We want to build an aerial target for companies that run gunnery and air-defence training ranges: a fixed-wing training drone that crews can track and shoot near all day. Figure on 120 a year. It should fly level at 150 km/h for at least 45 minutes and pull 3 g turns. Crews want something that looks like a real small drone, so span between 2.7 and 3.5 m. Take-off mass must stay under 25 kg. With the wings off it goes into a van, nothing longer than 2.1 m.

It carries the range's training beacon: a box 90 wide, 54 high and 150 long, 1 kg, 7.4 V, 8 W, held at one end by two screws 112 mm apart. Allow for 2 kg of payload in total. It leaves from the rail launcher the ranges already own. That has 4 m of stroke at 8 g, and its carriage holds the aircraft in four open forks, each for a round neck 12 mm in diameter and 8 mm long. The front forks are 304 mm apart, the rear ones 264, and the pairs are 64 mm apart fore and aft. It comes back onto a mown strip, and has to take a sink of 1.5 m/s with everything still on board. Range safety also wants a way to end the flight and bring it down slowly that still works when the main electronics are dead. It'll stand in full sun, dust and wet grass.

For making it we have laser cutting, press brakes, milling, turning, routers, welding, sheet forming, powder and resin printing and a paint shop. Suppliers do laminating, moulding, casting, forging, extrusions, springs and circuit boards.

# The design

**What the flight asks for**

I take 18.1 kg with the beacon aboard. Three litres of fuel add 2.2 kg and the second kilogram of payload makes 21.3 kg.

- Speed: at 41.7 m/s the dynamic pressure is 1,065 Pa. With 0.76 m² of wing and an assumed drag coefficient of 0.08, drag is 65 N, or 2.7 kW. At 65% propeller efficiency that is 4.2 kW.
- Launch: with a lift coefficient of 1.2 it stalls at √(2 × 209 / (1.225 × 0.76 × 1.2)) = 19 m/s. A fifth more, 23 m/s, takes 3.4 m at 8 g. The rail has 4 m.
- Launch load: about 415 N on each fork.
- Turn at 3 g: about 270 N net on each wing, 750 mm out.
- Parachute opening: 21.3 kg less the 1.2 kg parachute pack, at 10 g, about 2,000 N.
- Landing: I allow 420 N on each foot and 980 N on the nose skid.

**Choices that shape the aircraft**

| Question | Taken | Rejected, and why |
|---|---|---|
| Power | 80 cc two-stroke flat twin, 4.3 kW, with a 150 W generator | Batteries: 4.2 kW for 45 min is 3.2 kWh, about 16 kg at 0.2 kWh/kg |
| Layout | Engine in front, pod, one boom | Pusher: the 482 mm disc needs two booms further apart than that, and turns close to the parachute's bridle |
| Landing | Sprung legs, nose skid, tail spring | On the belly: the disc reaches 116 mm below the pod |
| Parachute | Out of the belly, by spring and gravity | Out of the back: the spring must lift the pack over a tailplane straight behind it |
| Skins | Formed ABS | Glass-epoxy: similar mass (2 mm of ABS is 2.1 kg/m²), but each skin holds a mould through its cure |

ABS has two faults here. Petrol attacks it, so the shells need a coat of epoxy inside, which isn't in the model yet. It also grows in the sun, so each wing skin lies on its carbon spar cap by 0.5 mm of elastic adhesive.

**One box for wing, legs, launcher and parachute**

Two 6 mm plywood cheeks between plywood frames carry the wing sleeve, the launch pins and a bent 4 mm aluminium cradle under the tank. Leg, nose skid and bridle eye hang from that cradle.

The wings slide on a 30 × 26 mm carbon tube that enters each by 395 mm. Its bending stress at the cheek is 270 N × 656 mm / 1,155 mm³ = 153 MPa. An 8 mm pin stops each wing from turning; an M6 screw and a set screw hold it on.

The 16 mm launch pins pass through both cheeks. The longer one sees 415 N × 58 mm / 402 mm³ = 60 MPa. The rear pin is 40 mm shorter, as the forks require.

**Landing without breaking the propeller**

Level, the disc clears the ground by only 24 mm. So the engine is stopped first, and its compression holds the blades about level. The leg is a 6 mm strip of 7075-T6, 50 mm wide at the root: 420 N × 215 mm / 300 mm³ = 301 MPa. Its feet stand ahead of the balance point. The nose skid touches at y = 229, so the aircraft noses over only when friction nears 0.8.

**Getting the parachute past the tail**

Canopy, bag and hatch are one 1.2 kg pack, so no loose hatch can foul the fin. A 75 N spring swings it down 25 degrees, where its heel levers it off the hinge. The spring loads the catch with 75 × 140 / 235 = 45 N, the pack's weight adds about 6 N, and air suction at most 1,065 Pa × 0.04 m² / 2 = 21 N. With friction of 0.3 on two faces, the bolt needs about 43 N. Its servo gives 68 N lasting and 3.3 N m / 16 mm = 206 N stalled.

The recovery unit has its own cell, receiver and barometer, and alone drives that servo. The eye lies near the balance point, so the aircraft descends level, on its back.

**Control forces**

With a hinge coefficient of 0.25, an aileron needs 1,065 Pa × 0.584 m × (0.052 m)² × 0.25 = 0.42 N m. The others are worked the same way; the rudder, which swings further, has 0.3.

| Surface | Needs, N m | Servo gives, lasting / stalled |
|---|---|---|
| Aileron, each | 0.42 | 1.4 / 4.1 |
| Elevator | 0.46 | 1.8 / 5.4 |
| Rudder | 0.6 | 1.4 / 4.1 |

One servo type serves all six places. Each aileron has 3 mm free at both ends, because nylon grows more than the carbon-backed wing.

**Materials and processes at 120 a year**

| Pieces | Material | Process, and what it asks |
|---|---|---|
| Fuselage shells, wing skins, parachute hatch, seam strips but the fin's | ABS | Formed and routed; open shapes, seams lapped or backed |
| Belly hatch | HDPE | Formed; it is the petrol drip pan, with a 6 mm drain |
| Frames, cheeks, ribs, webs, deck | Birch plywood | Laser; flat, with tenons that locate the next piece |
| Firewall | 9 mm plywood | Routed, for its bevelled edge |
| Control surfaces, tailplane, fairings, brackets, sills | PA12 | Powder printing; hollow pieces need openings for powder |
| Leg, nose skid | 7075-T6 | Laser, then bent to R50, over 8 thicknesses |
| Cradle, horns, silencer flanges | 6061-T6 | Laser; the cradle also bent |
| Silencer cans, stubs, spacers | 6061-T6 | Sawn tube, welded |
| Launch pins, standoffs | 7075-T6 | Turned |
| Tail spring | 301 spring strip | Laser, toe bent up |
| Spinner, backplate, propeller washer, joiner plugs | 6061-T6 | Turned; the spinner's blade openings are milled |
| Silencer ends, heat shield | 5052-H32 | Laser, flat |
| Elevator lever; torque rod | 7075-T6 | Laser; sawn hexagon bar |
| Latch bolt; latch roller | 304 stainless; brass | Laser; turned |
| Ejector spring | Spring steel | Coiled |
| Power board; pads and shims | FR4; foam | Circuit board; laser |
| Propeller | Beech | Routed both sides |
| Wing cores | Polyurethane foam | Poured in the closed wing; backs skins and seams |

Bought: engine, dust filter, generator, ignition, servos, tank, parachute, electronics, carbon tubes and strips, phenolic sleeves, hinges and fasteners.

**Leads and fuel lines**

Wing leads run behind the spar to a keyed plug at each root. Leads along the body pass through windows in the frames. The autopilot hangs more than 400 mm from the ignition box. Fuel and wires cross the firewall separately. The vent hose loops round the tank and ends in the belly at y = 550, away from the engine.

**Building and servicing it**

Plywood boxes are glued first, then closed between the two shells. Engine, silencers and dust filter follow, then tank and electronics through the belly openings, tail, wings, propeller, the parachute pack and last the belly hatch. Six screws open the belly hatch. The electronics hang with their sockets facing the parachute bay.

**Check against the brief**

The changes called for below aren't in the model yet: it still has the 4.3 kW engine and the 75 N ejector spring, with the latch, hatch and tray made for it, and it lacks a mount for the second kilogram.

- 150 km/h: not met as a lasting speed by this sum, and to be tested. The engine peaks at 4.3 kW but holds 4.8 N m at 7,500 rpm, 3.8 kW. Less 0.15 kW for the generator, that gives about 143 km/h on this drag estimate. An engine that holds 4.2 + 0.15 = 4.35 kW and a tenth over for the guessed drag, 4.8 kW, must take its place before release. It may weigh more, and mount, silencers, dust filter, balance and propeller have to be matched to it, with the disc no larger than now.
- 45 minutes: to be tested. At 0.5 kg/kWh, 2.2 kg of fuel gives about an hour at 4.35 kW.
- Span 2.7 to 3.5 m: met, 3.10 m. Length under 2.1 m: met, 1.88 m.
- Under 25 kg: 21.3 kg estimated; to be weighed.
- Beacon: its box and screws fit. The board feeds it 8 W / 7.4 V = 1.1 A, but at 6.6 to 8.4 V as the packs drain and charge; the ranges must confirm that it takes this. The 2 kg of payload isn't met: the second kilogram has no mount, and the range's box isn't ours to fill: before release it must get a mount of its own ahead of the beacon, for which room has to be found. With all 2 kg at the beacon and no fuel, balance is estimated within 2 mm of the aft limit; to be weighed.
- Launcher: necks met, 12 mm across and 8 mm long; spacings met, 304 and 264 mm, with the pairs 64 mm apart. Speed at the rail's end is to be tested.
- 3 g: to be tested. The joiner is at 153 MPa; the foam-backed skins need a load test.
- Sink of 1.5 m/s: to be tested. I estimate 6 mm left under the disc. Forced down tail first on ground that grips, the disc can still touch. That stays open: the nose skid must be made stiffer or deeper, by an amount to be worked out.
- Ending the flight without main electronics: not met in every attitude. The separate unit provides it upright, where ejection is to be tested; fired inverted, the pack may hit the tail. Before any flight is released, the ejector spring must be strong enough to throw it clear that way up too, and be tested so; its force is to be worked out, and latch, hatch and tray made to bear it, as from about 145 N the bolt needs more than its servo's lasting 68 N. How slowly the canopy lowers 20.1 kg isn't shown: range safety must name a speed, and the canopy be sized for it. A parachute descent also costs antennas and exhaust stubs, which the buyer has yet to be asked about.
- All day, and 120 a year: neither is shown. Turn-round between flights has to be timed, and the hours to build one added up.
- Sun, dust and wet grass: the model has paint and gaps for growth, but no hatch seals. Cooling air brings dust in by the throttle rod's hole and wet enters at the hatches, so that hole needs a screen and the power board a coating. A foam filter covers the carburettor's mouth, which would otherwise draw in the strip's dust with 10 litres of air a second; to be tested.

design.py (build123d, millimetres) builds the pieces and their assembly, and ends with product, the parts list, where each made piece names the folder of its shop programs. Its other words: bodies: what moves as one, the first standing still; joins: how the copies of a body hold; joints: a tree, each at 0 in the pose drawn; after: joints that move first; holds_by: the pair that keeps a setting, or hand, or load; stops: copies that meet at the end of a range; loops: pins that close a linkage; springs: their two ends; cables: drawn only; order: each copy with the way it comes from, and how far; show: about six seconds of the product at work; along: threaded on before the wire is fixed; in_place: wound, tied or threaded where it sits; yearly: how many are made in a year; spec: the ratings, loads, sizes and flows of such a product; aside: pushed off its place meanwhile; drives: what moves each axis; tools: tool points with their payload; balances: it walks, flies, swims or balances. Part 1 of 4:

FILE: design.py
"""Fixed-wing target training drone with an 80 cc flat twin and a generator.

It is run up on a rail and launched from it by the ends of two pins. It lands with the engine stopped, flared onto legs and tail spring,
and slides out on legs and nose skid; the parachute is for emergencies.

x runs to the aircraft's left, y aft from the firewall, z up from the floor.
Fuselage pieces have this datum as their origin, wing pieces its point on the chord plane."""

import functools
import math
from typing import NamedTuple

from build123d import *


X, Y, Z = Vector(1, 0, 0), Vector(0, 1, 0), Vector(0, 0, 1)
ADD, CUT, KEEP = Mode.ADD, Mode.SUBTRACT, Mode.INTERSECT
SIDES = (1, -1)  # left, right
FAR = 2000
BOND = 0.1  # glue line under the skins
SEAM = 0.09  # glue line at each sawn edge of a skin
GAP = 0.6  # round hatches and covers

# ---------------------------------------------------------------- fuselage
THRUST_Z = 265
SHELL = 2
SHELL_END = 1404
FULLNESS = (2.3, 2.6)  # of the pod's section, above and below its widest line
POD = [  # station, half width, top, bottom
    (-25, 48, 326, 213), (0, 65, 343, 198), (30, 78, 356, 185), (100, 95, 371, 165), (220, 109, 384, 148),
    (370, 118, 392, 140), (520, 119, 395, 140), (670, 111, 393, 153), (820, 91, 387, 197), (970, 64, 377, 256),
    (1100, 47, 369, 286), (1220, 40, 366, 295), (1320, 38, 365, 299), (1430, 35, 364, 303)]
TRIM_R, HATCH_R, COVER_R = 8.5, 1.5, 8  # corners of the routed openings
BELLY_RIM = (Plane((0, 40, 222)), 302)  # the plane of a hatch's long edges, from its front edge; its length
CHUTE_RIM = (Plane((0, 606, 170)).rotated((17.5, 0, 0)), 243)
LEG_RECESS = [(358, 100), (358, 153), (506, 153), (506, 100)]  # side view
SADDLE_Y, SADDLE_Z = 1285, 338
SADDLE_SEAT = [(SADDLE_Y, 420), (SADDLE_Y, SADDLE_Z), (1440, SADDLE_Z), (1440, 420)]
LEAD_SLOT, LEAD_SLOT_SIZE = (48, 283), (38, 20)  # y, z of the slots for the plug leads; a plug cap passes them
SWITCH_Y, SWITCH_FACE = 50, (35, 14)
ANTENNA_Y = (783, 897, 1063)  # satellite, telemetry, beacon
SEAM_HOLE = 12.2  # for the switches, the charging socket and the small antennas' bosses
ANTENNA_HOLES, ANTENNA_PAD, SMA_D = (20, SEAM_HOLE, SEAM_HOLE), 9, 6.35  # in the shells; a boss's depth; SMA thread 1/4-36
STRIP_W, STRIP_T, STRIP_ROOM = 30, 2, 6  # the laps behind the seam, and the room that the frames leave them
VENT_AT, VENT_HOLE, VENT_PROUD, VENT_STUB = (40, 550), 20, 2, 30  # x, y in the left belly; its boss's hole and height; its length outside
CHARGER_AT, ARMING_AT = (535, 188), (572, 185)  # y, z in the right flank
DRAIN_Y, DRAIN_D = 318, 6  # at the belly hatch's lowest point
COLLAR_END, COLLAR_T = 24.5, 2.5  # behind the firewall
SHIELD_T, SHIELD_EARS, SHIELD_LIP = 1, (168, (296, 332)), (40, (186, 215))  # width and heights: behind the silencers, and under the filler

# Frames, decks and their windows
PLY, THIN_PLY, THICK_PLY = 6, 3, 9
FRONT_FRAME_Y, WING_FRAME_Y, BAY_FRAME_Y, AFT_FRAME_Y, BOOM_FRAME_Y = 345, 500, 598, 854, 1130  # front faces
BAY_Y = (BAY_FRAME_Y + PLY, AFT_FRAME_Y)
BOX_Y = (FRONT_FRAME_Y + PLY, WING_FRAME_Y)
SPINE_Y, BELLY_Y, KEEL_Y = (64, 1244), (WING_FRAME_Y + PLY + 1, BAY_FRAME_Y - 1), (AFT_FRAME_Y + PLY + 1, BOOM_FRAME_Y - 1)  # the laps' ends
PLAY = 0.2  # in a mortise
LEG_PLATE_Z, LEG_PLATE_T, LEG_PLATE_R, LEG_PLATE_TOP, LEG_TENON = 153, 4, 34, 255, 50
LEG_PLATE_Y = (380, WING_FRAME_Y)  # of its bent part
CHEEK_X, CHEEK_Z, CHEEK_TENONS = 88, (205, 312), [(212, 238), (266, 292)]
CHEEK_TAIL, CHEEK_TAIL_TENON = (212, 256), (222, 246)  # through the wing frame; in the bay frame
CHEEK_BOLT_Y, CHEEK_BOLT_Z = (400, 480), 234
WALL_X, WALL_T, WALL_FRONT_TENON, WALL_AFT_TENON = 68, 4, (210, 250), (268, 296)
DECK_Z, DECK_TENON, DECK_TAPER = 353, 60, (760, 60)  # from this y it narrows to this half width
SHELF_Z, SHELF_TENON = 331, 60
BEARER_Z, BEARER_W, BEARER_TENON = 258, 14, (101, 108)
VENT_PASS = (60, 263)  # the vent hose in the wing frame
BELLY_SCREW_Y, BELLY_SCREW_PITCH, SIDE_SCREW, HATCH_HOLE = (49, 333), (40, 104), (190, 212), 4.5  # the rear pair stands beside the nose skid
CHUTE_HINGE, KNUCKLE_W, BRACKET_W, HINGE_PIN = Vector(0, 854, 198), 32, 52, 4
CHUTE_OPEN, HINGE_STOP, CHUTE_GAP = 25, (8.5, -12), 2.5  # the stop's lower edge, from the hinge; the gap at the hatch's front edge
BAG_TOP, BAG_W = 304, 124
CHUTE_BAG = [(636, 140), (826, 188), (822, BAG_TOP), (655, BAG_TOP), (628, 240)]  # side view
EJECTOR_Y, CUP_T = 714, 3
EJECTOR_D, EJECTOR_WIRE, EJECTOR_COILS, EJECTOR_FITTED, EJECTOR_FREE = 42, 2.5, 9, 40, 145  # 75 N and 4 J
BRIDLE_NOTCH = (-35, 6, 16)  # x, distance from the hatch's front edge, diameter

# ---------------------------------------------------------------- leg, skids and launch pins
LEG_T, LEG_R, LEG_SLOPE = 6, 50, 43  # 7075-T6 bends cold at 8 thicknesses
LEG_Z = LEG_PLATE_Z - LEG_T  # its top, under the nose skid's root
LEG_TOP, LEG_FOOT, LEG_FOOT_R = 70, 12, 8  # half the flat middle; the flat of a foot, its corners
LEG_TOP_Y, LEG_FOOT_Y = (447, 497), (380, 412)
LEG_BOLTS, LEG_BOLT_HOLE = [(x, y) for x in (36, -36) for y in (461, 483)], 6.6
EYE_Y, EYE_HOLE = 432, 8.5  # the parachute's anchor, at the balance point once the parachute is out
CLINCH = {6: (11, 4, 8.7, 0.9), 8: (12.7, 5.5, 10.5, 1.4)}  # body and shank of the clinch nuts
SKID_KNEE_Y, SKID_SLOPE, SKID_CURL, SKID_TOE, SKID_WIDTHS = 402, 50, 35, 10, (96, 76, 40)  # root, stem and shoe
LEAF_Y, LEAF_Z, LEAF_SLOPE, LEAF_T = 1390, 100, 9, 2.5  # the tail spring's lowest point leaves 6 degrees for the flare
LEAF_NOSE, LEAF_SCREW, LEAF_FULCRUM, LEAF_WIDTHS = -168, -160, -110, (14, 22, 16)  # from its curl; at nose, fulcrum and curl
LEAF_R, LEAF_CURL, LEAF_TOE = 12, 30, 10
BUFFER_Y, BUFFER_SIZE, BUFFER_STUD = 1382, 15, 10
LAUNCH_Z, LAUNCH_D = 234, 16
LAUNCH_Y, LAUNCH_L = (520, 584), (320, 280)  # both behind the leg; the rear pin passes between the carriage's front posts
LAUNCH_NECK_D, LAUNCH_NECK = 12, (4, 12)  # from each end; the carriage's fork lies in it

# ---------------------------------------------------------------- wing
WING_Z = 275
SKIN = 1.2
ROOT_X, TIP_X = 145, 1420
ROOT_FOIL, TIP_FOIL = (325, 310, 46.5), (435, 180, 23.4)  # leading edge, chord, thickness
CAMBER = 0.02
TIP_WIDEST = 490  # behind this y the tip draws in
TIP = [  # x, rise, cant, toe, leading edge, chord, thickness
    (TIP_X, 0, 0, 0, *TIP_FOIL), (1445, 0, 0, 0, 437, 177, 23), (1470, 0, 3, 1, 439, 175, 22), (1493, 3, 12, 3, 440, 175, 21),
    (1514, 10, 26, 6, 441, 175, 19), (1529, 20, 40, 8, 445, 172, 16), (1540, 30, 48, 9, 455, 163, 11),
    (1546, 37, 52, 10, 472, 143, 6.5), (1549, 41, 54, 10, 497, 105, 3.5)]
FAIRING = [(ROOT_X, 0), (138, 0.4), (131, 1.5), (124, 3.5), (117, 7), (110, 11.5), (103, 17)]  # x, swell
JOINER_Y, JOINER_Z, JOINER_D, JOINER_BORE, JOINER_L = 405, 3.5, 30, 26, 1080
JOINER_PLUG = (JOINER_BORE - 0.1, 24)
SLEEVE_D, SLEEVE_L = 32, 400
WING_SCREW_X, WING_SCREW_Z, WING_BOSS = 440, 24, 14
PIN_Y, PIN_Z, PIN_X, PIN_SCREW_X = 510, 5.5, 126, 134
PLUG_Y, PLUG_SIZE = 465, (22, 8)
SPAR_Y, SPAR_T, CAP = (428, 480), 4, (10, 2)  # at root and tip; web; carbon strip
CAP_BEAD = 0.5  # of elastic adhesive between cap and skin
RIBS = {"Root rib": (ROOT_X, THICK_PLY), "Sleeve rib": (300, THIN_PLY), "Stop rib": (ROOT_X + SLEEVE_L, PLY),
        "Aileron rib": (826, THIN_PLY), "Outer rib": (1130, THIN_PLY), "Tip rib": (1402, PLY)}  # inner face, thickness
SPAR_X, SPAR_TENON = (ROOT_X + THICK_PLY, RIBS["Tip rib"][0]), (-5, 15)
LEAD_Y = 520  # the servo lead's way through the ribs
AILERON_BAY_X, AILERON_GAP = 830, 3  # the bay's inner end; room at each end for the nylon to grow in the sun
AILERON_X, AILERON_Y, AILERON_Z = (AILERON_BAY_X + AILERON_GAP, TIP_X - AILERON_GAP), 568, 2.7
AILERON_HINGES = (28, 203, 378, 553)
HINGE_D, SMALL_HINGE_D = 4.5, 3  # pin hinges; the small ones fit the thin elevator
SHROUD_Y, REAR_WEB_Y = 563, 558
PITOT_Y = 480
CORE_PLUG, CORE_PLUG_D = (420, 585), 8  # shuts the hole that the core's foam vents by
HOLLOW_X, HOLLOW_Y, CORE_LINING = 785, (28, 84), 8  # the core's hollow: how far out; from behind the nose to behind the spar; foam left under the skins
RIB_PASS, WEB_PASS, WEB_PASS_X = 10, 8, (803, 1040, 1270)  # holes that the foam spreads by

# ---------------------------------------------------------------- tail
TAIL_Z, TAIL_ROOT_X = 370, 38
TAIL = [(TAIL_ROOT_X, 1307, 145, 16), (480, 1334, 80, 9), (488, 1336, 76, 8), (493, 1342, 67, 5.5), (495, 1352, 50, 2.5)]  # x, leading edge, chord, thickness
TAIL_EDGE = 0.6  # half the trailing edge
TAIL_SPAR_Y, TAIL_SPAR_D, TAIL_SPAR_L = 1350, 8, 760
TAIL_SPAR_SEAT, TAIL_WALL, TAIL_HOLLOW_X = 40, 1.2, 478  # a panel's glued length on the spar, its wall, and the end of its hollow
ELEVATOR_X, ELEVATOR_Y, ELEVATOR_HINGES = (39, 469), 1390, (55, 140, 230, 320)
TORQUE_AF, TORQUE_L, LEVER = 6, 156, 26
CONE = [  # station, half width, top, bottom
    (1280, 39, 365, 298), (1300, 38, 373, 299), (1320, 38, 381, 299), (1350, 37, 384, 300), (1404, 36, 382, 302),
    (1460, 30, 376, 310), (1520, 22, 370, 323), (1570, 15, 365, 335), (1595, 8, 359, 344)]
TAIL_SCREW_Y, TAIL_SCREW_Z, TAIL_SEAT_Z = (1318, 1411), 379, 375
SADDLE_GAP, TAIL_BED_Y = 0.3, (1311, 1324.5)  # round the saddle's skin; the foot that it stands on
TAIL_BED_Z = SADDLE_Z + SADDLE_GAP
FIN = [(136, 1215, 295, 30), (325, 1140, 390, 35)]  # z, leading edge, chord, thickness
RUDDER_Y, RUDDER_Z, RUDDER_HINGES = 1411, (298, 142), (22, 78, 134)
FIN_POST_Y = 1398
FIN_FLOOR_Z, BUFFER_Z = FIN[0][0] + 14, FIN[0][0] - 3  # the tail skid's top, inside the fin, and its underside behind the fulcrum

# ---------------------------------------------------------------- engine, from the thrust line at the firewall
BORE, STROKE, CON_ROD = 40.5, 31, 54
CYLINDER_Y, CYLINDER_FOOT, FIN_D = (-70, -82), 50, 58
ENGINE_REAR, ENGINE_NOSE, HUB_FACE = -34, -157, -170
CYLINDER_BASE, CYLINDER_HEAD = 34, 92
BEARING_Y, SEAL_Y = (-48, -95, -146), (-41, -104)  # rear faces
MOUNT, LUG_T = [(x, z) for x in (35, -35) for z in (35, -35)], 10
BUSH_FLANGE, BUSH_FREE, BUSH_D, SPIGOT_D = 4, 4.6, 15, 10  # the rubber's flange as squeezed and as free
LOCK_T = 1.8  # a pair of wedge-lock washers
EXHAUST_X, EXHAUST_Z, EXHAUST_SCREW, PORT_D = 62, 32, 17, 16
GASKET, GASKET_SQUEEZE = 0.5, 0.08
CAN, CAN_R, CAN_WALL, CAN_Y, CAN_FLANGE = (50, 42), 15, 1.5, (-52, 48), 4
STUB_D, STUB_Y, STUB_Z = 19, 34, (22, 137)
SPACER_D, SPACER_WALL, SPACER_TOP = 10, 2, 47
THROTTLE, THROTTLE_LEVER, THROTTLE_RANGE = Vector(0, -52, 70), 22, 75
THROTTLE_HOLE = (22, 313)  # in the firewall
GROMMETS = {"feed": (-16, 319), "sensor": (44, THRUST_Z), "generator": (-44, THRUST_Z)}
FILLER, BARB_Y = (-12, 217), 25  # in the firewall
STATOR_L = 14
STATOR_SCREWS = [(15 * math.cos(math.radians(a)), 15 * math.sin(math.radians(a))) for a in (90, 210, 330)]
PROP_T, PROP_PILOT, PROP_PCD = 20, 10, 29
PROP_HOLES = (PROP_PILOT, 5.3)
PROP = [  # radius, chord, thickness, blade angle
    (0, 45, 23, 0), (20, 42, 22.5, 0), (40, 35, 17.5, 8), (60, 37, 13, 19), (85, 42, 9.5, 22), (115, 45, 7.5, 21),
    (150, 45, 6, 21), (185, 41, 4.8, 20.5), (215, 32, 3.8, 18), (232, 24, 3.2, 17), (241, 14, 2.6, 16.5)]
BACKPLATE_T, BACKPLATE_RIM, PROP_WASHER = 5, 2, (42, 5)
PILOT_END = HUB_FACE - BACKPLATE_T - PROP_T - PROP_WASHER[1]
ROTOR_Y = (-22, -14)  # its seat on the rear stub
SPINNER_D, SPINNER_BORE, SPINNER_L, SPINNER_TIP, SPINNER_LAND = 76, 73, 115, 11, 14
SPINNER_MID, SPINNER_ROOM = (28, 60), [(SPINNER_BORE / 2, 10), (32.5, 34), (26, 58), (18.5, 78), (10, 82)]  # radius, height
SPINNER_SEAT, BLADE_SLOT = 96, (41, 34, 20)  # width, depth, corner radius
SPINNER_HOLES, BACKPLATE_SEAT = (5.5, 9), SPINNER_BORE - 0.08

# ---------------------------------------------------------------- equipment
TANK_Y, TANK_Z, TANK_W, TANK_R = (WING_FRAME_Y - 250, WING_FRAME_Y), (167, 255), 150, 22
STRAP_Y, STRAP_W, STRAP_T, STRAP_X = 353, 25, 1.5, 48
YOKE_Z, YOKE_BAR, YOKE_FOOT = (180, 194), 12, 6
YOKE_SCREWS = [(side * 87, sum(YOKE_Z) / 2) for side in SIDES]
IGNITION, IGNITION_SIZE = Vector(34, 175, SHELF_Z - 4), (44, 66, 24)
REGULATOR, REGULATOR_SCREW = Vector(-36, 175, SHELF_Z), 40
REGULATOR_SCREWS = [(REGULATOR.X, REGULATOR.Y + side * REGULATOR_SCREW) for side in SIDES]
FILTER = Vector(-16, 270, SHELF_Z)
RACK_SCREW_X, FLANGE_T = 56, 3
BEACON_Z, BEACON_W, BEACON_L = (262, 316), 90, 150
BATTERY_Z, BATTERY_BOX_W, BATTERY = (286, 324), 94, (42, 140, 30)
BATTERY_CELL, BATTERY_X, PAD_T, SHIM = (44, 142, 33), 23, 4, (36, 24, 3)  # foam on a pack's top, side and end holds it, and gives as it swells
TRAY_X, TRAY_Y, TRAY_Z = 66, (624, 836), DECK_Z - THIN_PLY
TRAY_SCREWS, LEADS_X, LEADS_Y = [(side * x, y) for x, y in ((60, 634), (53, 828)) for side in SIDES], 42, (823, 846)  # the leads come down behind the tray
BOARD, BOARD_SIZE, BOARD_T, BOARD_SPACER = Vector(0, 784, TRAY_Z - 5), (104, 72), 1.6, 5
BOARD_HOLES = [(x, y) for x in (48, -48) for y in (32, -32)]
AUTOPILOT, RECOVERY, RECEIVER, RADIO = (Vector(x, y, TRAY_Z) for x, y in ((13, 655), (-44, 666), (46, 718), (-46, 718)))
BOARD_SOCKETS = {  # seen from the bay
    "left aileron": (-30, -15), "rudder": (-15, -15), "elevator": (0, -15), "throttle": (15, -15), "right aileron": (30, -15),
    "signals": (0, -30), "autopilot": (-47, 5), "beacon": (-46, 20), "recovery": (47, -19), "ignition": (47, 3), "switch": (47, 20),
    "left battery": (-35, 30), "charger": (-13, 30), "regulator": (13, 30), "right battery": (35, 30)}
AUTOPILOT_PORTS = {"receiver": (-16, 33), "power": (0, 33), "signals": (16, 33), "pitot": (-16, -33), "satellite": (0, -33), "radio": (16, -33)}
RECOVERY_PORTS = {"latch": (0, -14), "arming": (0, 0), "board": (0, 14)}
BRACKET_SCREWS, BRACKET_T = [(x, 262) for x in (6, -14)], 6
LATCH_SCREWS = [(x, 186) for x in (22, -54)]
LATCH_TRAVEL, BOLT_T, BOLT_H, BOLT_TIP, CATCH_Y, ROLLER, ROLLER_BORE, ROLLER_LEAD = 12, 3, 10, 625, (616, 622), (5, 5), 3.1, 0.4

# ---------------------------------------------------------------- servos and links
SERVO_HOLES = [(x, y) for x in (-14, 34) for y in (5, -5)]  # standard servo: 40 x 20, holes 48 x 10
SERVO_FLANGE = (-10, -7.5)  # along the shaft, from the top of the case
SERVO_LUGS = ((-18, -10.3), (30.3, 38))
ARM_FACE, ARM_HOLES, BALL_L, HORN = (2, 5), (16, 24), 8, 30
LINK_L = 19  # from a ball link's centre to the end of its shank
COVER_U, COVER_V, COVER_SCREWS = (-54, 40), (-39, 19), [(u, v) for u in (-48, 34) for v in (-31, 11)]
COVER_T, FRAME_BAR = 2.6, 18  # stiff enough for a stalled servo
PILOT = 2.3  # for the 2.9 tapping screws


class Servo(NamedTuple):
    """Where a servo lies, and the eye that its pushrod goes to."""
    shaft: Vector  # the top of the case, on the output axis
    axis: Vector
    body: Vector
    arm: Vector
    hole: float
    eye: Vector = None

    @property
    def place(self):
        return Plane(self.shaft, self.body, self.axis).location

    @property
    def pin(self):
        return self.shaft + self.arm * self.hole

    @property
    def balls(self):
        return [p + self.axis * (ARM_FACE[1] + BALL_L / 2) for p in (self.pin, self.eye)]

    @property
    def rod(self):
        return round((self.eye - self.pin).length - 17)


def leaning(way, by, arm):
    """The direction of an arm whose eye stands so far aft of its axis."""
    return Y * (by / arm) + way * math.sqrt(1 - (by / arm) ** 2)


IDLE = THROTTLE_LEVER * math.sin(math.radians(THROTTLE_RANGE / 2))
THROTTLE_AT = THROTTLE + Z * THRUST_Z
SERVOS = {
    "left aileron": Servo(Vector(904, 507, WING_Z + 4), X, -Y, -Z, 24, Vector(904, AILERON_Y, WING_Z + AILERON_Z - HORN)),
    "right aileron": Servo(Vector(-904, 507, WING_Z + 4), -X, -Y, -Z, 24, Vector(-904, AILERON_Y, WING_Z + AILERON_Z - HORN)),
    "elevator": Servo(Vector(11, 1345, 328), X, Y, Z, 16, Vector(11, ELEVATOR_Y, TAIL_Z - LEVER)),
    "rudder": Servo(Vector(-2, 1315, 215), -Z, -Y, -X, 24, Vector(-HORN, RUDDER_Y, 215)),
    "throttle": Servo(Vector(13, 50, 289), X, Y, leaning(Z, IDLE, 24), 24, THROTTLE_AT + X * 13 + leaning(-Z, IDLE, THROTTLE_LEVER) * THROTTLE_LEVER),
    "latch": Servo(Vector(-5, 580, 186), X, -Y, leaning(-Z, LATCH_TRAVEL / 2, 16), 16)}
LINKED = list(SERVOS.values())[:5]
BOLT = SERVOS["latch"].pin + X * (ARM_FACE[1] + 0.6)  # its slot, on the face toward the arm
WING_BAY = Plane(SERVOS["left aileron"].shaft - Z * WING_Z)
FIN_BAY = Plane(SERVOS["rudder"].shaft, -Z, X)
SERVO_PLUG_L, SERVO_PLUGS = 22, {  # where a servo's own lead joins the harness, and which way that runs on
    "left aileron": Plane((846, 519, 280), Y, -X), "right aileron": Plane((-846, 519, 280), Y, X),
    "elevator": Plane((-17, 1290, 324), X, -Y), "rudder": Plane((0, 1332, 270), Y, Z)}
RUDDER_PLANE = Plane((0, RUDDER_Y, RUDDER_Z[0]), -Z, X)


# ================================================================ features
def block(x, y, z, mode=ADD):
    """A box between limits."""
    with Locations((sum(x) / 2, sum(y) / 2, sum(z) / 2)):
        Box(abs(x[1] - x[0]), abs(y[1] - y[0]), abs(z[1] - z[0]), mode=mode)


def barrel(start, way, d, length, mode=ADD):
    """A cylinder, or a hole, from a point."""
    with Locations(Plane(start, z_dir=way).location):
        Cylinder(d / 2, length, align=(Align.CENTER, Align.CENTER, Align.MIN), mode=mode)


def window(x, y, radius=0, mode=CUT):
    """A rectangle between limits, in a sketch."""
    with Locations((sum(x) / 2, sum(y) / 2)):
        size = abs(x[1] - x[0]), abs(y[1] - y[0])
        RectangleRounded(*size, radius, mode=mode) if radius else Rectangle(*size, mode=mode)


def holes(centres, d):
    with Locations(*centres):
        Circle(d / 2, mode=CUT)


def both(size):
    return -size / 2, size / 2


def wider(limits, by):
    return min(limits) - by, max(limits) + by


def polygon(points, radius=0, grow=0):
    """A flat outline with round corners."""
    turn = sum(a[0] * b[1] - a[1] * b[0] for a, b in zip(points, [*points[1:], points[0]]))
    with BuildSketch() as outline:
        Polygon(*(points if turn > 0 else points[::-1]), align=None)
        if radius:
            fillet(outline.vertices(), radius)
        if grow:
            offset(amount=grow)
    return outline.sketch


def across(outline, x, mode=ADD):
    """A side view (y, z) drawn out between two values of x."""
    extrude(Plane.YZ.offset(x[0]) * outline, amount=x[1] - x[0], dir=X, mode=mode)


def along(outline, y, mode=ADD):
    """A front view (x, z) drawn out between two stations."""
    extrude(Plane.XZ.offset(-y[0]) * outline, amount=y[1] - y[0], dir=Y, mode=mode)


def rounded(x, y, radius):
    with BuildSketch() as outline:
        window(x, y, radius, ADD)
    return outline.sketch


def turned(profile, axis=Axis.Z, mode=ADD):
    """A profile of (radius, height) revolved about z, or of (radius, y) about y."""
    revolve((Plane.XZ if axis == Axis.Z else Plane.XY) * polygon(profile), axis, mode=mode)


def mirrored(shape):
    with BuildPart() as part:
        add(shape.mirror(Plane.YZ))
    return part.part


def blend(a, b, share):
    return [u + (v - u) * share for u, v in zip(a, b)]


def faired(rows, at):
    """The values at a station, on curves through the rows that never overshoot them."""
    rates = [[(v - u) / (b[0] - a[0]) for u, v in zip(a[1:], b[1:])] for a, b in zip(rows, rows[1:])]
    slopes = [rates[0], *([2 * p * q / (p + q) if p * q > 0 else 0 for p, q in zip(a, b)] for a, b in zip(rates, rates[1:])), rates[-1]]
    k = min(max(sum(row[0] <= at for row in rows) - 1, 0), len(rows) - 2)
    step = rows[k + 1][0] - rows[k][0]
    t = (at - rows[k][0]) / step
    return [(1 + 2 * t) * (1 - t) ** 2 * a + t * (1 - t) ** 2 * step * p + t * t * (3 - 2 * t) * b + t * t * (t - 1) * step * q
            for a, b, p, q in zip(rows[k][1:], rows[k + 1][1:], slopes[k], slopes[k + 1])]


def thirds(rows):
    """The rows, with two more between each pair."""
    return [faired([(k, *row) for k, row in enumerate(rows)], k / 3) for k in range(3 * len(rows) - 2)]


def spline(points, closed=False):
    return Edge.make_spline([Vector(p) for p in points], periodic=closed, parameters=list(range(len(points) + closed)))


# ================================================================ outer bodies
def body_row(rows, y, inset=0):
    """Half width, top and bottom at a station, so far under the surface."""
    here, before, after = (faired(rows, y + step) for step in (0, -1, 1))
    return [v - way * inset * math.hypot(1, (b - a) / 2) for v, a, b, way in zip(here, before, after, (1, 1, -1))]


def oval(half, top, bottom, mid=None, fullness=FULLNESS, count=32):
    """Points (x, z) round a section of the fuselage."""
    mid, points = mid or (top + bottom) / 2, []
    for k in range(count):
        c, s = -math.cos(k * math.tau / count), -math.sin(k * math.tau / count)
        n = fullness[s < 0]
        r = (abs(c) ** n + abs(s) ** n) ** (-1 / n)
        points.append((half * r * c, mid + (top - mid if s > 0 else mid - bottom) * r * s))
    return points


def pod_half_width(y, z, inset=0):
    half, top, bottom = body_row(POD, y, inset)
    rise = (2 * z - top - bottom) / (top - bottom)
    n = FULLNESS[rise < 0]
    return half * (1 - abs(rise) ** n) ** (1 / n)


def pod_top(y):
    return faired(POD, y)[1]


@functools.cache
def pod(inset=0):
    """Pod and boom, or the room inside them."""
    return Solid.make_loft([Wire([spline([(x, y, z) for x, z in oval(*body_row(POD, y, inset))], True)]) for y in range(-25, 1426, 25)])


@functools.cache
def tail_body(inset=0):
    """The boom's end: the hump over the tailplane and the cone behind it."""
    first, last = CONE[0][0] - inset, CONE[-1][0] - inset
    sections = []
    for k in range(22):
        y = first + (last - first) * k / 21
        half, top, bottom = body_row(CONE, y, inset)
        waist, full = faired([(1280, 332, 2.3), (1340, 332, 3), (1404, 333, 3), (1595, 352, 2.2)], y)
        sections.append(Wire([spline([(x, y, z) for x, z in oval(half, top, bottom, waist, (full, FULLNESS[1]))], True)]))
    return Solid.make_loft(sections)


class Foil(NamedTuple):
    """A four-digit aerofoil whose trailing edge is two skins thick."""
    nose: float
    chord: float
    thick: float
    camber: float = 0
    skin: float = SKIN

    def side(self, up, inset=0, upto=1, count=20):
        """Points (y, z) from the nose aft, on the upper (1) or lower (-1) side, so far under the surface."""
        chord, thick = self.chord - 2 * self.skin, self.thick - 2 * self.skin

        def inner(s):
            f = s * s
            half = 5 * thick * (0.2969 * s - 0.126 * f - 0.3516 * f ** 2 + 0.2843 * f ** 3 - 0.1036 * f ** 4)
            arch = (0.8 * f - f * f) / 0.16 if f < 0.4 else (0.2 + 0.8 * f - f * f) / 0.36
            return Vector(self.nose + self.skin + f * chord, self.camber * chord * arch + up * half)

        points = []
        for k in range(count + 1):
            s = math.sqrt(upto) * k / count
            way = (inner(s + 1e-6) - inner(s)).normalized() if k else Vector(0, up)
            p = inner(s) + Vector(-way.Y, way.X) * up * (self.skin - inset)
            points.append((p.X, p.Y))
        return points

    def height(self, y, up=1, inset=0):
        points = self.side(up, inset, count=80)
        a, b = next((a, b) for a, b in zip(points, points[1:]) if b[0] >= y)
        return blend(a, b, (y - a[0]) / (b[0] - a[0]))[1]

    def wire(self, place, inset=0, upto=1):
        """The closed section; place turns (y, z) into a point."""
        points = [place(*p) for p in self.side(1, inset, upto)[::-1] + self.side(-1, inset, upto)[1:]]
        return Wire([spline(points), Edge.make_line(points[-1], points[0])])


def wing_foil(x):
    return Foil(*blend(ROOT_FOIL, TIP_FOIL, (x - ROOT_X) / (TIP_X - ROOT_X)), CAMBER)


def fin_foil(z):
    return Foil(*blend(FIN[0][1:], FIN[1][1:], (z - FIN[0][0]) / (FIN[1][0] - FIN[0][0])), skin=SHELL)


def tail_foil(x):
    return Foil(*blend(TAIL[0][1:], TAIL[1][1:], (x - TAIL[0][0]) / (TAIL[1][0] - TAIL[0][0])), skin=TAIL_EDGE)


def at_x(x):
    return lambda y, z: Vector(x, y, z)


def at_z(z):
    return lambda y, x: Vector(x, y, z)


@functools.cache
def wing(inset=0):
    """The left wing as far aft as anything lies inside it."""
    return Solid.make_loft([wing_foil(x).wire(at_x(x), inset, 0.85) for x in (ROOT_X, TIP_X)], ruled=True)


@functools.cache
def fin(inset=0):
    """The fin, from below its foot to inside the boom."""
    return Solid.make_loft([fin_foil(z).wire(at_z(z), inset, 0.85) for z in (FIN[0][0] - 20, FIN[1][0] + inset)], ruled=True)


# ================================================================ fuselage
def switch_plane():
    """On the nose's back, x across it and z out of it."""
    rise = (pod_top(SWITCH_Y + 1) - pod_top(SWITCH_Y - 1)) / 2
    return Plane((0, SWITCH_Y, pod_top(SWITCH_Y)), X, (0, -rise, 1))


@functools.cache
def on_skin(start, way):
    """Where a line from outside meets the pod, and the way out of the skin there."""
    return pod().find_intersection_points(Axis(start, way))[0]


def vent_seat():
    return on_skin((*VENT_AT, 0), (0, 0, 1))


def flank_seat(at, side=-1):
    return on_skin((side * 200, *at), (-side, 0, 0))


def shell_holes(side):
    """On the left of the seam: where each begins, 3 outside the skin, its way in and its diameter. The launch pins stand clear of theirs."""
    places = [(switch_plane().origin, switch_plane().z_dir, SEAM_HOLE), *[(Vector(0, y, pod_top(y)), Z, d) for y, d in zip(ANTENNA_Y, ANTENNA_HOLES)],
              *[(Vector(pod_half_width(y, LAUNCH_Z), y, LAUNCH_Z), X, LAUNCH_D + 2) for y in LAUNCH_Y]]
    places += [(*vent_seat(), VENT_HOLE)] if side > 0 else [(*flank_seat(at, 1), SEAM_HOLE) for at in (CHARGER_AT, ARMING_AT)]
    return [(at + out * 3, -out, d) for at, out, d in places]


def lead_slot(grow=0):
    with BuildSketch() as slot:
        with Locations(LEAD_SLOT):
            SlotOverall(*(size + 2 * grow for size in LEAD_SLOT_SIZE))
    return slot.sketch


def cover_outline(bay, grow=0):
    """A servo cover's edge, in the plane of its bay."""
    return bay * rounded(wider(COVER_U, grow), wider(COVER_V, grow), COVER_R + grow)


def hatch_outline(rim, length):
    """In side view."""
    return [tuple(rim.from_local_coords((0, y, z)))[1:] for y, z in ((0, -95), (0, 0), (length, 0), (length, -95))]


def shell_openings(side, corner=HATCH_R):
    """What is routed through a shell, in side view."""
    with BuildSketch() as openings:
        for rim in (BELLY_RIM, CHUTE_RIM):
            add(polygon(hatch_outline(*rim), corner))
        for outline in (LEG_RECESS, SADDLE_SEAT):
            add(polygon(outline, TRIM_R))
        add(lead_slot())
        with Locations((JOINER_Y, WING_Z + JOINER_Z)):
            Circle(SLEEVE_D / 2 + 0.2)
        with Locations((PLUG_Y, WING_Z + PIN_Z)):
            Circle(10)
        if side < 0:
            window([FIN_BAY.origin.Y + v for v in wider(COVER_V, GAP)], [FIN_BAY.origin.Z - u for u in wider(COVER_U, GAP)], COVER_R + GAP, ADD)
    return openings.sketch


def shell(side):
    """Half the pod, boom and fin. Its front edge stands clear of the heat shield."""
    with BuildPart() as half:
        add(pod())
        add(fin())
        add(pod(SHELL), mode=CUT)
        add(fin(SHELL), mode=CUT)
        block((SEAM, FAR), (GAP, SHELL_END - SEAM), (FIN[0][0] + SEAM, FAR), KEEP)
        across(shell_openings(side), (-1, 200), CUT)
        for mouth, way, d in shell_holes(side):
            barrel(mouth, way, d, 10, CUT)
    return half.part


def make_left_shell():
    return shell(1)


def make_right_shell():
    return mirrored(shell(-1))


def make_firewall():
    """Bevelled to the nose, so that the thrust wedges it in; shelf and bearers prop it from the front frame."""
    with BuildPart() as wall:
        add(pod(SHELL + BOND))
        block(both(FAR), (0, THICK_PLY), both(FAR), KEEP)
        for centres, d in firewall_holes():
            for x, z in centres:
                barrel((x, 0, z), Y, d, THICK_PLY, CUT)
    return wall.part


def firewall_holes():
    return [([(x, THRUST_Z + z) for x, z in MOUNT] + [THROTTLE_HOLE], BUSH_D), (list(GROMMETS.values()), 10), ([FILLER], 10.3), (BRACKET_SCREWS, 5.5)]


def make_firewall_collar():
    """Backs the firewall, and carries its glue line 15 further into the shells."""
    with BuildPart() as collar:
        block(both(FAR), (THICK_PLY, COLLAR_END), both(FAR))
        add(pod(SHELL + BOND), mode=KEEP)
        add(pod(SHELL + BOND + COLLAR_T), mode=CUT)
    return collar.part


def make_heat_shield():
    """Clamped on the firewall by the engine's bushes. It keeps the silencers' heat off the shells' rim, and spilt petrol drips from its lip."""
    with BuildPart() as shield:
        with BuildSketch():
            add(Face(Wire([spline(oval(*body_row(POD, 0)), True)])))
            for width, z in (SHIELD_EARS, SHIELD_LIP):
                window(both(width), z, 6, ADD)
            for (centres, d), room in zip(firewall_holes(), (0, 4, 0, 10.5)):  # grommets and tee nuts lie on the firewall itself
                holes(centres, d + room)
        extrude(amount=SHIELD_T)
    return shield.part


def make_vent_boss():
    """The tank's vent is clamped in this, so that neither its nut nor its drips come on the shell."""
    at, out = vent_seat()
    with BuildPart() as boss:
        barrel(at + out * VENT_PROUD, -out, VENT_HOLE + 10, THICK_PLY)
        add(pod(SHELL + BOND), mode=KEEP)
        barrel(at + out * VENT_PROUD, -out, VENT_HOLE - 0.4, THICK_PLY)
        barrel(at + out * VENT_PROUD, -out, 10 + 0.3, THICK_PLY, CUT)
    return boss.part


def frame_outline(y, thickness=PLY):
    """The largest flat plate that fits in the pod there."""
    a, b = (body_row(POD, at, SHELL + BOND) for at in (y, y + thickness))
    add(Face(Wire([spline(oval(min(a[0], b[0]), min(a[1], b[1]), max(a[2], b[2])), True)])))


def mortise(x, z):
    window(wider(x, PLAY / 2), wider(z, PLAY / 2))


def rack_window(width, z):
    window(wider(both(width), 1), wider(z, 1), 4)
    holes([(side * RACK_SCREW_X, sum(z) / 2) for side in SIDES], 5.5)


def strip_room(y):
    """A flat on a frame's top, which passes under the spine strip."""
    window(both(FAR), (min(body_row(POD, at, STRIP_ROOM)[1] for at in (y, y + PLY)), FAR))


def cheek_mortises(*tenons):
    for side in SIDES:
        for tenon in tenons:
            mortise((side * CHEEK_X, side * (CHEEK_X + PLY)), tenon)


def wing_box_windows(y):
    """The leg plate's mortise, and the leads' window."""
    mortise(both(LEG_TENON), (LEG_PLATE_Z, LEG_PLATE_Z + LEG_PLATE_T + 0.2))
    window((-48, 48), (344, 368), 10)
    strip_room(y)


def bay_mortises(tenon):
    mortise(both(DECK_TENON), (DECK_Z, DECK_Z + PLY))
    for side in SIDES:
        mortise((side * WALL_X, side * (WALL_X + WALL_T + 0.2)), tenon)


def make_front_frame():
    with BuildPart() as frame:
        with BuildSketch():
            frame_outline(FRONT_FRAME_Y)
            wing_box_windows(FRONT_FRAME_Y)
            cheek_mortises(*CHEEK_TENONS)
            window(wider(both(TANK_W), 2), wider(TANK_Z, 2), TANK_R + 2)
            holes(YOKE_SCREWS, 5.5)
            for side in SIDES:
                mortise([side * x for x in BEARER_TENON], (BEARER_Z, BEARER_Z + PLY))
            window((-70, 70), (272, 318), 14)
            mortise(both(SHELF_TENON), (SHELF_Z, SHELF_Z + PLY))
        extrude(amount=PLY)
    return frame.part


def make_wing_frame():
    """The tank leans on it at launch."""
    with BuildPart() as frame:
        with BuildSketch():
            frame_outline(WING_FRAME_Y)
            wing_box_windows(WING_FRAME_Y)
            cheek_mortises(CHEEK_TAIL, CHEEK_TENONS[1])
            window(wider(both(BEACON_W), 1), wider(BEACON_Z, 1), 4)
            holes([VENT_PASS], 9)
            window((-52, 52), (188, 238), 20)
        extrude(amount=PLY)
    return frame.part


def make_bay_frame():
    with BuildPart() as frame:
        with BuildSketch():
            frame_outline(BAY_FRAME_Y)
            rack_window(BEACON_W, BEACON_Z)
            bay_mortises(WALL_FRONT_TENON)
            cheek_mortises(CHEEK_TAIL_TENON)
            window((-45, 13), (155, 203), 3)  # the latch passes here
            holes(LATCH_SCREWS, 5.5)
            window((-44, 52), (220, 250), 12)
            window((-46, 46), (365, 380), 7)
            strip_room(BAY_FRAME_Y)
        extrude(amount=PLY)
    return frame.part


def make_aft_frame():
    with BuildPart() as frame:
        with BuildSketch():
            frame_outline(AFT_FRAME_Y)
            rack_window(BATTERY_BOX_W, BATTERY_Z)
            bay_mortises(WALL_AFT_TENON)
            window((-44, 44), (238, 274), 16)
            window((-46, 46), (333, 346), 6)
            strip_room(AFT_FRAME_Y)
        extrude(amount=PLY)
    return frame.part


def make_boom_frame():
    with BuildPart() as frame:
        with BuildSketch():
            frame_outline(BOOM_FRAME_Y, THIN_PLY)
            window((-27, 27), (305, 352), 22)
            strip_room(BOOM_FRAME_Y)
        extrude(amount=THIN_PLY)
    return frame.part


LEG_PLATE_X = CHEEK_X - BOND
LEG_PLATE_HOLES = [(LEG_BOLTS, CLINCH[6][2]), ([(0, EYE_Y)], CLINCH[8][2])]


def make_leg_plate():
    """A cradle round the tank: it hands the loads of leg, skid and parachute to the cheeks. The strap passes under its tongue."""
    high = LEG_PLATE_TOP - LEG_PLATE_Z
    with BuildSketch() as section:
        window((-LEG_PLATE_X, LEG_PLATE_X), (0, 2 * high), LEG_PLATE_R + LEG_PLATE_T, ADD)
        window(wider((-LEG_PLATE_X, LEG_PLATE_X), -LEG_PLATE_T), wider((0, 2 * high), -LEG_PLATE_T), LEG_PLATE_R)
        window(both(FAR), (high, FAR))
    with BuildPart() as plate:
        along(section.sketch, LEG_PLATE_Y)
        block((-STRAP_X, STRAP_X), BOX_Y, (0, LEG_PLATE_T))
        block(both(LEG_TENON), wider(BOX_Y, PLY), (0, LEG_PLATE_T))
        for centres, d in LEG_PLATE_HOLES:
            for x, y in centres:
                barrel((x, y, 0), Z, d, LEG_PLATE_T, CUT)
        for y in CHEEK_BOLT_Y:
            barrel((-CHEEK_X, y, CHEEK_BOLT_Z - LEG_PLATE_Z), X, CLINCH[6][2], 2 * CHEEK_X, CUT)
    return plate.part


@functools.cache
def make_cheek():
    """Carries the wing sleeve between the two wing frames, and the launch pins in its tail."""
    with BuildPart() as cheek:
        with BuildSketch():
            window(BOX_Y, CHEEK_Z, mode=ADD)
            for tenon in CHEEK_TENONS:
                window(wider(BOX_Y, PLY), tenon, mode=ADD)
            window((WING_FRAME_Y, BAY_FRAME_Y), CHEEK_TAIL, mode=ADD)
            window((BAY_FRAME_Y, BAY_Y[0]), CHEEK_TAIL_TENON, mode=ADD)
            holes([(y, CHEEK_BOLT_Z) for y in CHEEK_BOLT_Y], LEG_BOLT_HOLE)
            holes([(y, LAUNCH_Z) for y in LAUNCH_Y], LAUNCH_D + PLAY)
            holes([(JOINER_Y, WING_Z + JOINER_Z)], SLEEVE_D + PLAY)
            holes([(PLUG_Y, WING_Z + PIN_Z)], 26)
        extrude(amount=PLY)
    return cheek.part


@functools.cache
def make_bay_wall():
    with BuildPart() as wall:
        with BuildSketch():
            front, aft = BAY_Y
            add(polygon([(front, 178), (aft, 258), (aft, DECK_Z - 12), (DECK_TAPER[0] + 20, DECK_Z), (front, DECK_Z)]))
            window((front - PLY, front + 1), WALL_FRONT_TENON, mode=ADD)
            window((aft - 1, aft + PLY), WALL_AFT_TENON, mode=ADD)
        extrude(amount=WALL_T)
    return wall.part


def make_deck():
    """Lies on the bay's walls and takes the ejector's push."""
    with BuildPart() as deck:
        with BuildSketch():
            edge = [(WALL_X + WALL_T, BAY_Y[0]), (WALL_X + WALL_T, DECK_TAPER[0]), (DECK_TAPER[1], BAY_Y[1])]
            add(polygon(edge + [(-x, y) for x, y in edge[::-1]]))
            window(both(DECK_TENON), wider(BAY_Y, PLY), mode=ADD)
            window((-LEADS_X, LEADS_X), LEADS_Y, 6)
            window((-36, -4), (BAY_Y[0] + 7, TRAY_Y[0]), 5)  # leads to the autopilot
            holes([(0, ANTENNA_Y[0])], 34)  # for the antenna's nut
            holes([(BOARD.X + x, BOARD.Y + y) for x, y in BOARD_HOLES], 8)
            holes(TRAY_SCREWS, 5.5)
        extrude(amount=PLY)
    return deck.part


def nose_edge(z):
    """The shell's inside in plan, from the firewall to the front frame."""
    return [(pod_half_width(y, z, SHELL + BOND), y) for k in range(13) for y in [THICK_PLY + (FRONT_FRAME_Y - THICK_PLY) * (k / 12) ** 2]]


def collar_notch(z, side=1):
    ends = (THICK_PLY - 1, COLLAR_END + PLAY)
    add(polygon([(side * pod_half_width(y, z, SHELL + COLLAR_T + 2 * PLAY), y) for y in ends] + [(side * 200, y) for y in ends[::-1]]), mode=CUT)


@functools.cache
def make_nose_bearer():
    """Ties firewall, shell and front frame together above the belly hatch."""
    with BuildPart() as bearer:
        with BuildSketch():
            edge = nose_edge(BEARER_Z)
            inner = [(x - BEARER_W, y) for x, y in edge]
            add(Face(Wire([spline(edge), Edge.make_line(edge[-1], inner[-1]), spline(inner[::-1]), Edge.make_line(inner[0], edge[0])])))
            window(BEARER_TENON, (FRONT_FRAME_Y - 1, FRONT_FRAME_Y + PLY), mode=ADD)
            collar_notch(BEARER_Z)
        extrude(amount=PLY)
    return bearer.part


def make_nose_shelf():
    with BuildPart() as shelf:
        with BuildSketch():
            edge = nose_edge(SHELF_Z + PLY)
            other = [(-x, y) for x, y in edge]
            add(Face(Wire([spline(edge), Edge.make_line(edge[-1], other[-1]), spline(other[::-1]), Edge.make_line(other[0], edge[0])])))
            window(both(SHELF_TENON), (FRONT_FRAME_Y - 1, FRONT_FRAME_Y + PLY), mode=ADD)
            for side in SIDES:
                x = IGNITION.X + side * (IGNITION_SIZE[0] / 2 + STRAP_T / 2)
                window(wider((x, x), 2.5), wider((IGNITION.Y, IGNITION.Y), STRAP_W / 2 + 1), 1.5)
                window((side * 32, side * 72), (236, 326), 14)
                collar_notch(SHELF_Z + PLY, side)
            window((-34, 34), (38, 104), 14)  # under the stop switch
            holes(REGULATOR_SCREWS, 5.5)
        extrude(amount=PLY)
    return shelf.part


def make_fin_post():
    """Closes the fin and takes the rudder's hinges; x runs down from the rudder's top."""
    with BuildPart() as post:
        with BuildSketch():
            ends = [(RUDDER_Z[0] - z, fin_foil(z).height(FIN_POST_Y, inset=SHELL + BOND)) for z in (RUDDER_Z[0], FIN_FLOOR_Z)]
            add(polygon(ends + [(u, -half) for u, half in ends[::-1]]))
            holes([(u, 0) for u in RUDDER_HINGES], HINGE_D + BOND)
        extrude(amount=PLY)
    return post.part


def insert_hole(mouth, way, d, length):
    """For a heat-set insert, with room for the screw's tip."""
    barrel(mouth, way, d + 1, length + 2, CUT)

@functools.cache
def belly_screws():
    """Where each stands on the hatch, and the way out of the skin there: two in front, two behind, left and right."""
    probes = [*[Axis((x, y, 0), Z) for y, pitch in zip(BELLY_SCREW_Y, BELLY_SCREW_PITCH) for x in both(pitch)], *[Axis((side * 200, *SIDE_SCREW), -X * side) for side in SIDES]]
    return [pod().find_intersection_points(probe)[0] for probe in probes]


def sill(x, y, z, screws):
    """Glued inside the shell; the hatch is screwed to what stands out of the opening."""
    with BuildPart() as part:
        block(x, y, z)
        add(pod(SHELL + BOND), mode=KEEP)
        for at, out in screws:
            insert_hole(at - out, -out, 4, 10)
    return part.part


def make_front_sill():
    return sill(both(BELLY_SCREW_PITCH[0] + 24), (BELLY_SCREW_Y[0] - 24, BELLY_SCREW_Y[0] + 9), (100, 198), belly_screws()[:2])


def make_rear_sill():
    return sill(both(BELLY_SCREW_PITCH[1] + 24), (BELLY_SCREW_Y[1] - 7, FRONT_FRAME_Y), (100, 162), belly_screws()[2:4])


@functools.cache
def make_left_side_sill():
    y, z = SIDE_SCREW
    return sill((85, 200), (y - 20, y + 20), (z - 6, z + 26), belly_screws()[4:5])


def make_right_side_sill():
    return mirrored(make_left_side_sill())


def hatch_skin(rim, length, front=GAP):
    """The piece of the pod's skin under a rim's plane."""
    block(both(400), (front, length - GAP), (-120, -GAP))
    add(rim.to_local_coords(pod()), mode=KEEP)
    add(rim.to_local_coords(pod(SHELL)), mode=CUT)


def make_belly_hatch():
    """Of petrol-proof polyethylene: it is the drip pan under tank, filter and hoses."""
    with BuildPart() as hatch:
        hatch_skin(*BELLY_RIM)
        barrel((0, DRAIN_Y - BELLY_RIM[0].origin.Y, 0), -Z, DRAIN_D, 100, CUT)
        for at, out in belly_screws():
            barrel(at + out - BELLY_RIM[0].origin, -out, HATCH_HOLE, SHELL + 2, CUT)
    return hatch.part


def make_chute_hatch():
    """The floor of the parachute's bag. The ejector swings the two out as one pack of 1.2 kg, which leaves its hinge at 2 m/s;
    at 150 km/h it passes more than 150 under the tail, and it stays shut until the bridle is stretched behind the aircraft."""
    with BuildPart() as hatch:
        hatch_skin(*CHUTE_RIM, CHUTE_GAP)
        barrel((*BRIDLE_NOTCH[:2], 0), -Z, BRIDLE_NOTCH[2], 40, CUT)
    return hatch.part


def make_hatch_catch():
    bolt_x = (BOLT.X, BOLT.X + BOLT_T)
    with BuildPart() as catch:
        block(wider(bolt_x, 7), CATCH_Y, (100, BOLT.Z + BOLT_H / 2 + 5))
        across(polygon([(CATCH_Y[0], 100), (CATCH_Y[0], 155), (CATCH_Y[0] + 16, 157), (CATCH_Y[0] + 16, 100)]), wider(bolt_x, 22))
        add(pod(SHELL + BOND), mode=KEEP)
        block(wider(bolt_x, 1), wider(CATCH_Y, 1), (BOLT.Z - BOLT_H / 2 - 1, BOLT.Z + BOLT_H / 2 + 0.05), CUT)
    return catch.part


def make_hatch_knuckle():
    """A fork, open aft, on the hinge bolt. When the hatch is open, its heel meets the bracket and levers it forward off the bolt."""
    y, z, width, (back, low) = CHUTE_HINGE.Y, CHUTE_HINGE.Z, both(KNUCKLE_W), HINGE_STOP
    with BuildPart() as knuckle:
        barrel(CHUTE_HINGE + X * width[0], X, 11, KNUCKLE_W)
        across(polygon([(y - 45, z - 6.5), (y, z - 5), (y, z + 4), (y - 7, z + 9), (y - 45, z + 9)]), width)
        across(Location((y, z), -CHUTE_OPEN) * polygon([(-8, -6), (2, low), (back, low), (back, low + 3), (4, -2), (0, 0)]), width)
        with Locations(CHUTE_HINGE):
            block(width, (0, 12), both(HINGE_PIN - 0.4), CUT)
            for end in width:  # the throat is tight in its middle only
                block((math.copysign(2, end), end), (0, 12), both(HINGE_PIN + 0.3), CUT)
        add(pod(-2 * BOND), mode=CUT)
        barrel(CHUTE_HINGE + X * width[0], X, HINGE_PIN + 0.3, KNUCKLE_W, CUT)
    return knuckle.part


def make_hinge_bracket():
    with BuildPart() as bracket:
        y, z = CHUTE_HINGE.Y, CHUTE_HINGE.Z
        stop = (y + HINGE_STOP[0], z + HINGE_STOP[1])
        rear = [stop, (stop[0] + 4, stop[1]), (y + 32, z + 12), (y + 32, z + 36)]
        across(polygon([*rear[:2], (rear[1][0], z + 7), *rear[2:], (stop[0], z + 36)]), both(BRACKET_W))
        for side in SIDES:
            across(polygon([(y - 4.5, z - 5), *rear, (y - 4.5, z + 36)]), sorted((side * (KNUCKLE_W / 2 + 0.3), side * BRACKET_W / 2)))
        add(pod(-3 * BOND), mode=CUT)
        barrel(CHUTE_HINGE - X * BRACKET_W / 2, X, HINGE_PIN + 0.2, BRACKET_W, CUT)
    return bracket.part


@functools.cache
def make_ejector_cup():
    """Seats an end of the ejector spring: one on the tray, one on the parachute's bag."""
    with BuildPart() as cup:
        rim, spigot = EJECTOR_D / 2 + 3, EJECTOR_D / 2 - EJECTOR_WIRE - 0.3
        turned([(spigot - 3, 0), (rim, 0), (rim, CUP_T), (spigot, CUP_T), (spigot, CUP_T + 7), (spigot - 1, CUP_T + 8), (spigot - 3, CUP_T + 8)])
        barrel((0, 0, 0), Z, 2 * spigot, CUP_T / 2)
    return cup.part


def make_ejector_spring():
    return ring(EJECTOR_D - 2 * EJECTOR_WIRE, EJECTOR_D, EJECTOR_FITTED)


@functools.cache
def make_left_lead_bezel():
    """Lines the slot that a plug lead leaves by; it is slit, to go over the lead when that is in."""
    with BuildPart() as bezel:
        across(lead_slot(-BOND), (0, 200))
        add(pod(-1), mode=KEEP)
        add(pod(6), mode=CUT)
        barrel((0, *LEAD_SLOT), X, 11, 200, CUT)
        block((0, 200), (0, LEAD_SLOT[0]), wider([LEAD_SLOT[1]] * 2, 3.1), CUT)
    return bezel.part


def make_right_lead_bezel():
    return mirrored(make_left_lead_bezel())


def antenna_seat(y):
    return Vector(0, y, round(pod_top(y) + 1.4, 1))


def seam_strip(ends, on_back=False, bores=()):
    """Laps the shells' seam from inside."""
    waist = [(y, sum(faired(POD, y)[1:]) / 2) for y in ends]
    with BuildPart() as strip:
        across(polygon(waist + [(y, 420 if on_back else 100) for y in ends[::-1]]), both(STRIP_W))
        add(pod(SHELL + BOND), mode=KEEP)
        add(pod(SHELL + BOND + STRIP_T), mode=CUT)
        for y, d in bores:
            barrel(antenna_seat(y), -Z, d, ANTENNA_PAD, CUT)
    return strip.part


def make_spine_strip():
    return seam_strip(SPINE_Y, True, zip(ANTENNA_Y, ANTENNA_HOLES))


def make_belly_strip():
    return seam_strip(BELLY_Y)


def make_keel_strip():
    return seam_strip(KEEL_Y)


def make_fin_strip():
    """Backs the seam down the fin's leading edge."""
    with BuildPart() as strip:
        across(polygon([(fin_foil(z).nose + back, z) for z, back in ((FIN_FLOOR_Z + 1, 0), (FIN_FLOOR_Z + 1, 13), (280, 13), (280, 0))]), both(40))
        add(fin(SHELL + BOND), mode=KEEP)
    return strip.part


SATELLITE_STUD, SATELLITE_FLAT = (12, 18), 5  # M12 x 1; its flat points the compass


def antenna_boss(n, bore, flat=0):
    """Its flange is glued under the spine strip, and its neck comes up through the seam."""
    seat = antenna_seat(ANTENNA_Y[n])
    with BuildPart() as boss:
        barrel(seat, -Z, ANTENNA_HOLES[n] + 10, ANTENNA_PAD)
        add(pod(SHELL + STRIP_T + 2 * BOND), mode=KEEP)
        barrel(seat, -Z, ANTENNA_HOLES[n] - 0.4, ANTENNA_PAD)
        barrel(seat, -Z, bore + PLAY, ANTENNA_PAD, CUT)
        if flat:
            block((flat + PLAY / 2, bore / 2 + 1), wider((seat.Y, seat.Y), 4), (seat.Z - ANTENNA_PAD, seat.Z))
    return boss.part


def make_satellite_boss():
    return antenna_boss(0, SATELLITE_STUD[0], SATELLITE_FLAT)


def make_telemetry_boss():
    return antenna_boss(1, SMA_D)


def make_beacon_boss():
    return antenna_boss(2, SMA_D)


@functools.cache
def make_left_root_fairing():
    with BuildPart() as fairing:
        nose, chord, thick = ROOT_FOIL
        add(Solid.make_loft([Foil(nose - swell, chord + 2.5 * swell, thick + 2 * swell, CAMBER, SKIN + swell / 2).wire(at_x(x)) for x, swell in thirds(FAIRING)]))
        with BuildSketch(Plane.YZ) as room:
            add(Face(wing_foil(ROOT_X).wire(Vector, 2.5, 0.8)))
            window(wider((JOINER_Y, JOINER_Y), SLEEVE_D / 2 + 3), both(FAR))
            window(wider((PIN_Y, PIN_Y), 7), both(FAR))
        extrude(amount=ROOT_X - 4, mode=CUT)
        block((ROOT_X - 14, ROOT_X), wider((PLUG_Y, PLUG_Y), PLUG_SIZE[0] / 2 + 2), wider((PIN_Z, PIN_Z), PLUG_SIZE[1] / 2 + 2))
        add(pod(-BOND).moved(Location((0, 0, -WING_Z))), mode=CUT)
        barrel((0, JOINER_Y, JOINER_Z), X, SLEEVE_D + PLAY, ROOT_X, CUT)
        barrel((PIN_X - 2, PIN_Y, PIN_Z), X, 8.2, 30, CUT)
        block((0, ROOT_X), wider((PLUG_Y, PLUG_Y), PLUG_SIZE[0] / 2 + 0.1), wider((PIN_Z, PIN_Z), PLUG_SIZE[1] / 2 + 0.1), CUT)
        barrel((PIN_SCREW_X, PIN_Y, PIN_Z), Z, 6, 40, CUT)
    return fairing.part


def make_right_root_fairing():
    return mirrored(make_left_root_fairing())


def shank_length(top, slope):
    """Of the straight between a spring strip's knee and its ankle."""
    slope = math.radians(slope)
    return (top - LEG_T - 2 * (LEG_R + LEG_T / 2) * (1 - math.cos(slope))) / math.sin(slope)


def spring_strip(start, top, slope, root_y, foot_y, toe, curl=0):
    """From x = start on: knee, tapering shank, an ankle that touches the ground and curls on by so many degrees, and the toe."""
    heading = lambda angle: (Vector(math.cos(math.radians(angle)), 0, math.sin(math.radians(angle))), Vector(-math.sin(math.radians(angle)), 0, math.cos(math.radians(angle))))
    (down, out), (rising, inward), reach, length = heading(-slope), heading(curl), LEG_R + LEG_T, shank_length(top, slope)
    knee = Vector(start, 0, top - reach)
    ankle = knee + out * (reach + LEG_R) + down * length
    revolve(Plane.YZ.offset(start) * rounded(root_y, (top - LEG_T, top), 0), Axis(knee, Y), slope)
    extrude(Plane(knee + out * LEG_R, down, out) * polygon([(0, root_y[0]), (length, foot_y[0]), (length, foot_y[1]), (0, root_y[1])]), amount=LEG_T)
    sole = Plane(ankle - inward * reach, rising, inward)
    revolve(Plane(sole.origin, Y, rising) * rounded(foot_y, (0, LEG_T), 0), Axis(ankle, Y), slope + curl)
    with BuildSketch(mode=Mode.PRIVATE) as foot:
        window((0, toe), foot_y, mode=ADD)
        fillet(foot.vertices().group_by(Axis.X)[-1], LEG_FOOT_R)
    extrude(sole * foot.sketch, amount=LEG_T)


def make_leg():
    """One spring strip, swept forward so that the feet stand ahead of the balance point."""
    with BuildPart() as leg:
        block((0, LEG_TOP), LEG_TOP_Y, (LEG_Z - LEG_T, LEG_Z))
        spring_strip(LEG_TOP, LEG_Z, LEG_SLOPE, LEG_TOP_Y, LEG_FOOT_Y, LEG_FOOT)
        mirror(about=Plane.YZ)
        for x, y in LEG_BOLTS:
            barrel((x, y, LEG_Z), -Z, LEG_BOLT_HOLE, LEG_T, CUT)
    return leg.part


def skid_root():
    """The nose skid's flat end, in plan."""
    with BuildSketch() as root:
        window([SKID_KNEE_Y - y for y in LEG_TOP_Y], both(SKID_WIDTHS[0]), 5, ADD)
        window((SKID_KNEE_Y - LEG_TOP_Y[0] - 1, 0), both(SKID_WIDTHS[1]), mode=ADD)
        holes([(SKID_KNEE_Y - y, x) for x, y in LEG_BOLTS], LEG_BOLT_HOLE)
        holes([(SKID_KNEE_Y - EYE_Y, 0)], EYE_HOLE)
    return root.sketch


def make_nose_skid():
    """Keeps it from nosing over up to a friction of 0.8, and the propeller off the ground; a sink of 1.5 m/s puts 290 MPa in it. x runs forward from its knee."""
    with BuildPart() as skid:
        extrude(Plane.XY.offset(LEG_Z) * skid_root(), amount=LEG_T)
        spring_strip(0, LEG_PLATE_Z, SKID_SLOPE, both(SKID_WIDTHS[1]), both(SKID_WIDTHS[2]), SKID_TOE, SKID_CURL)
    return skid.part
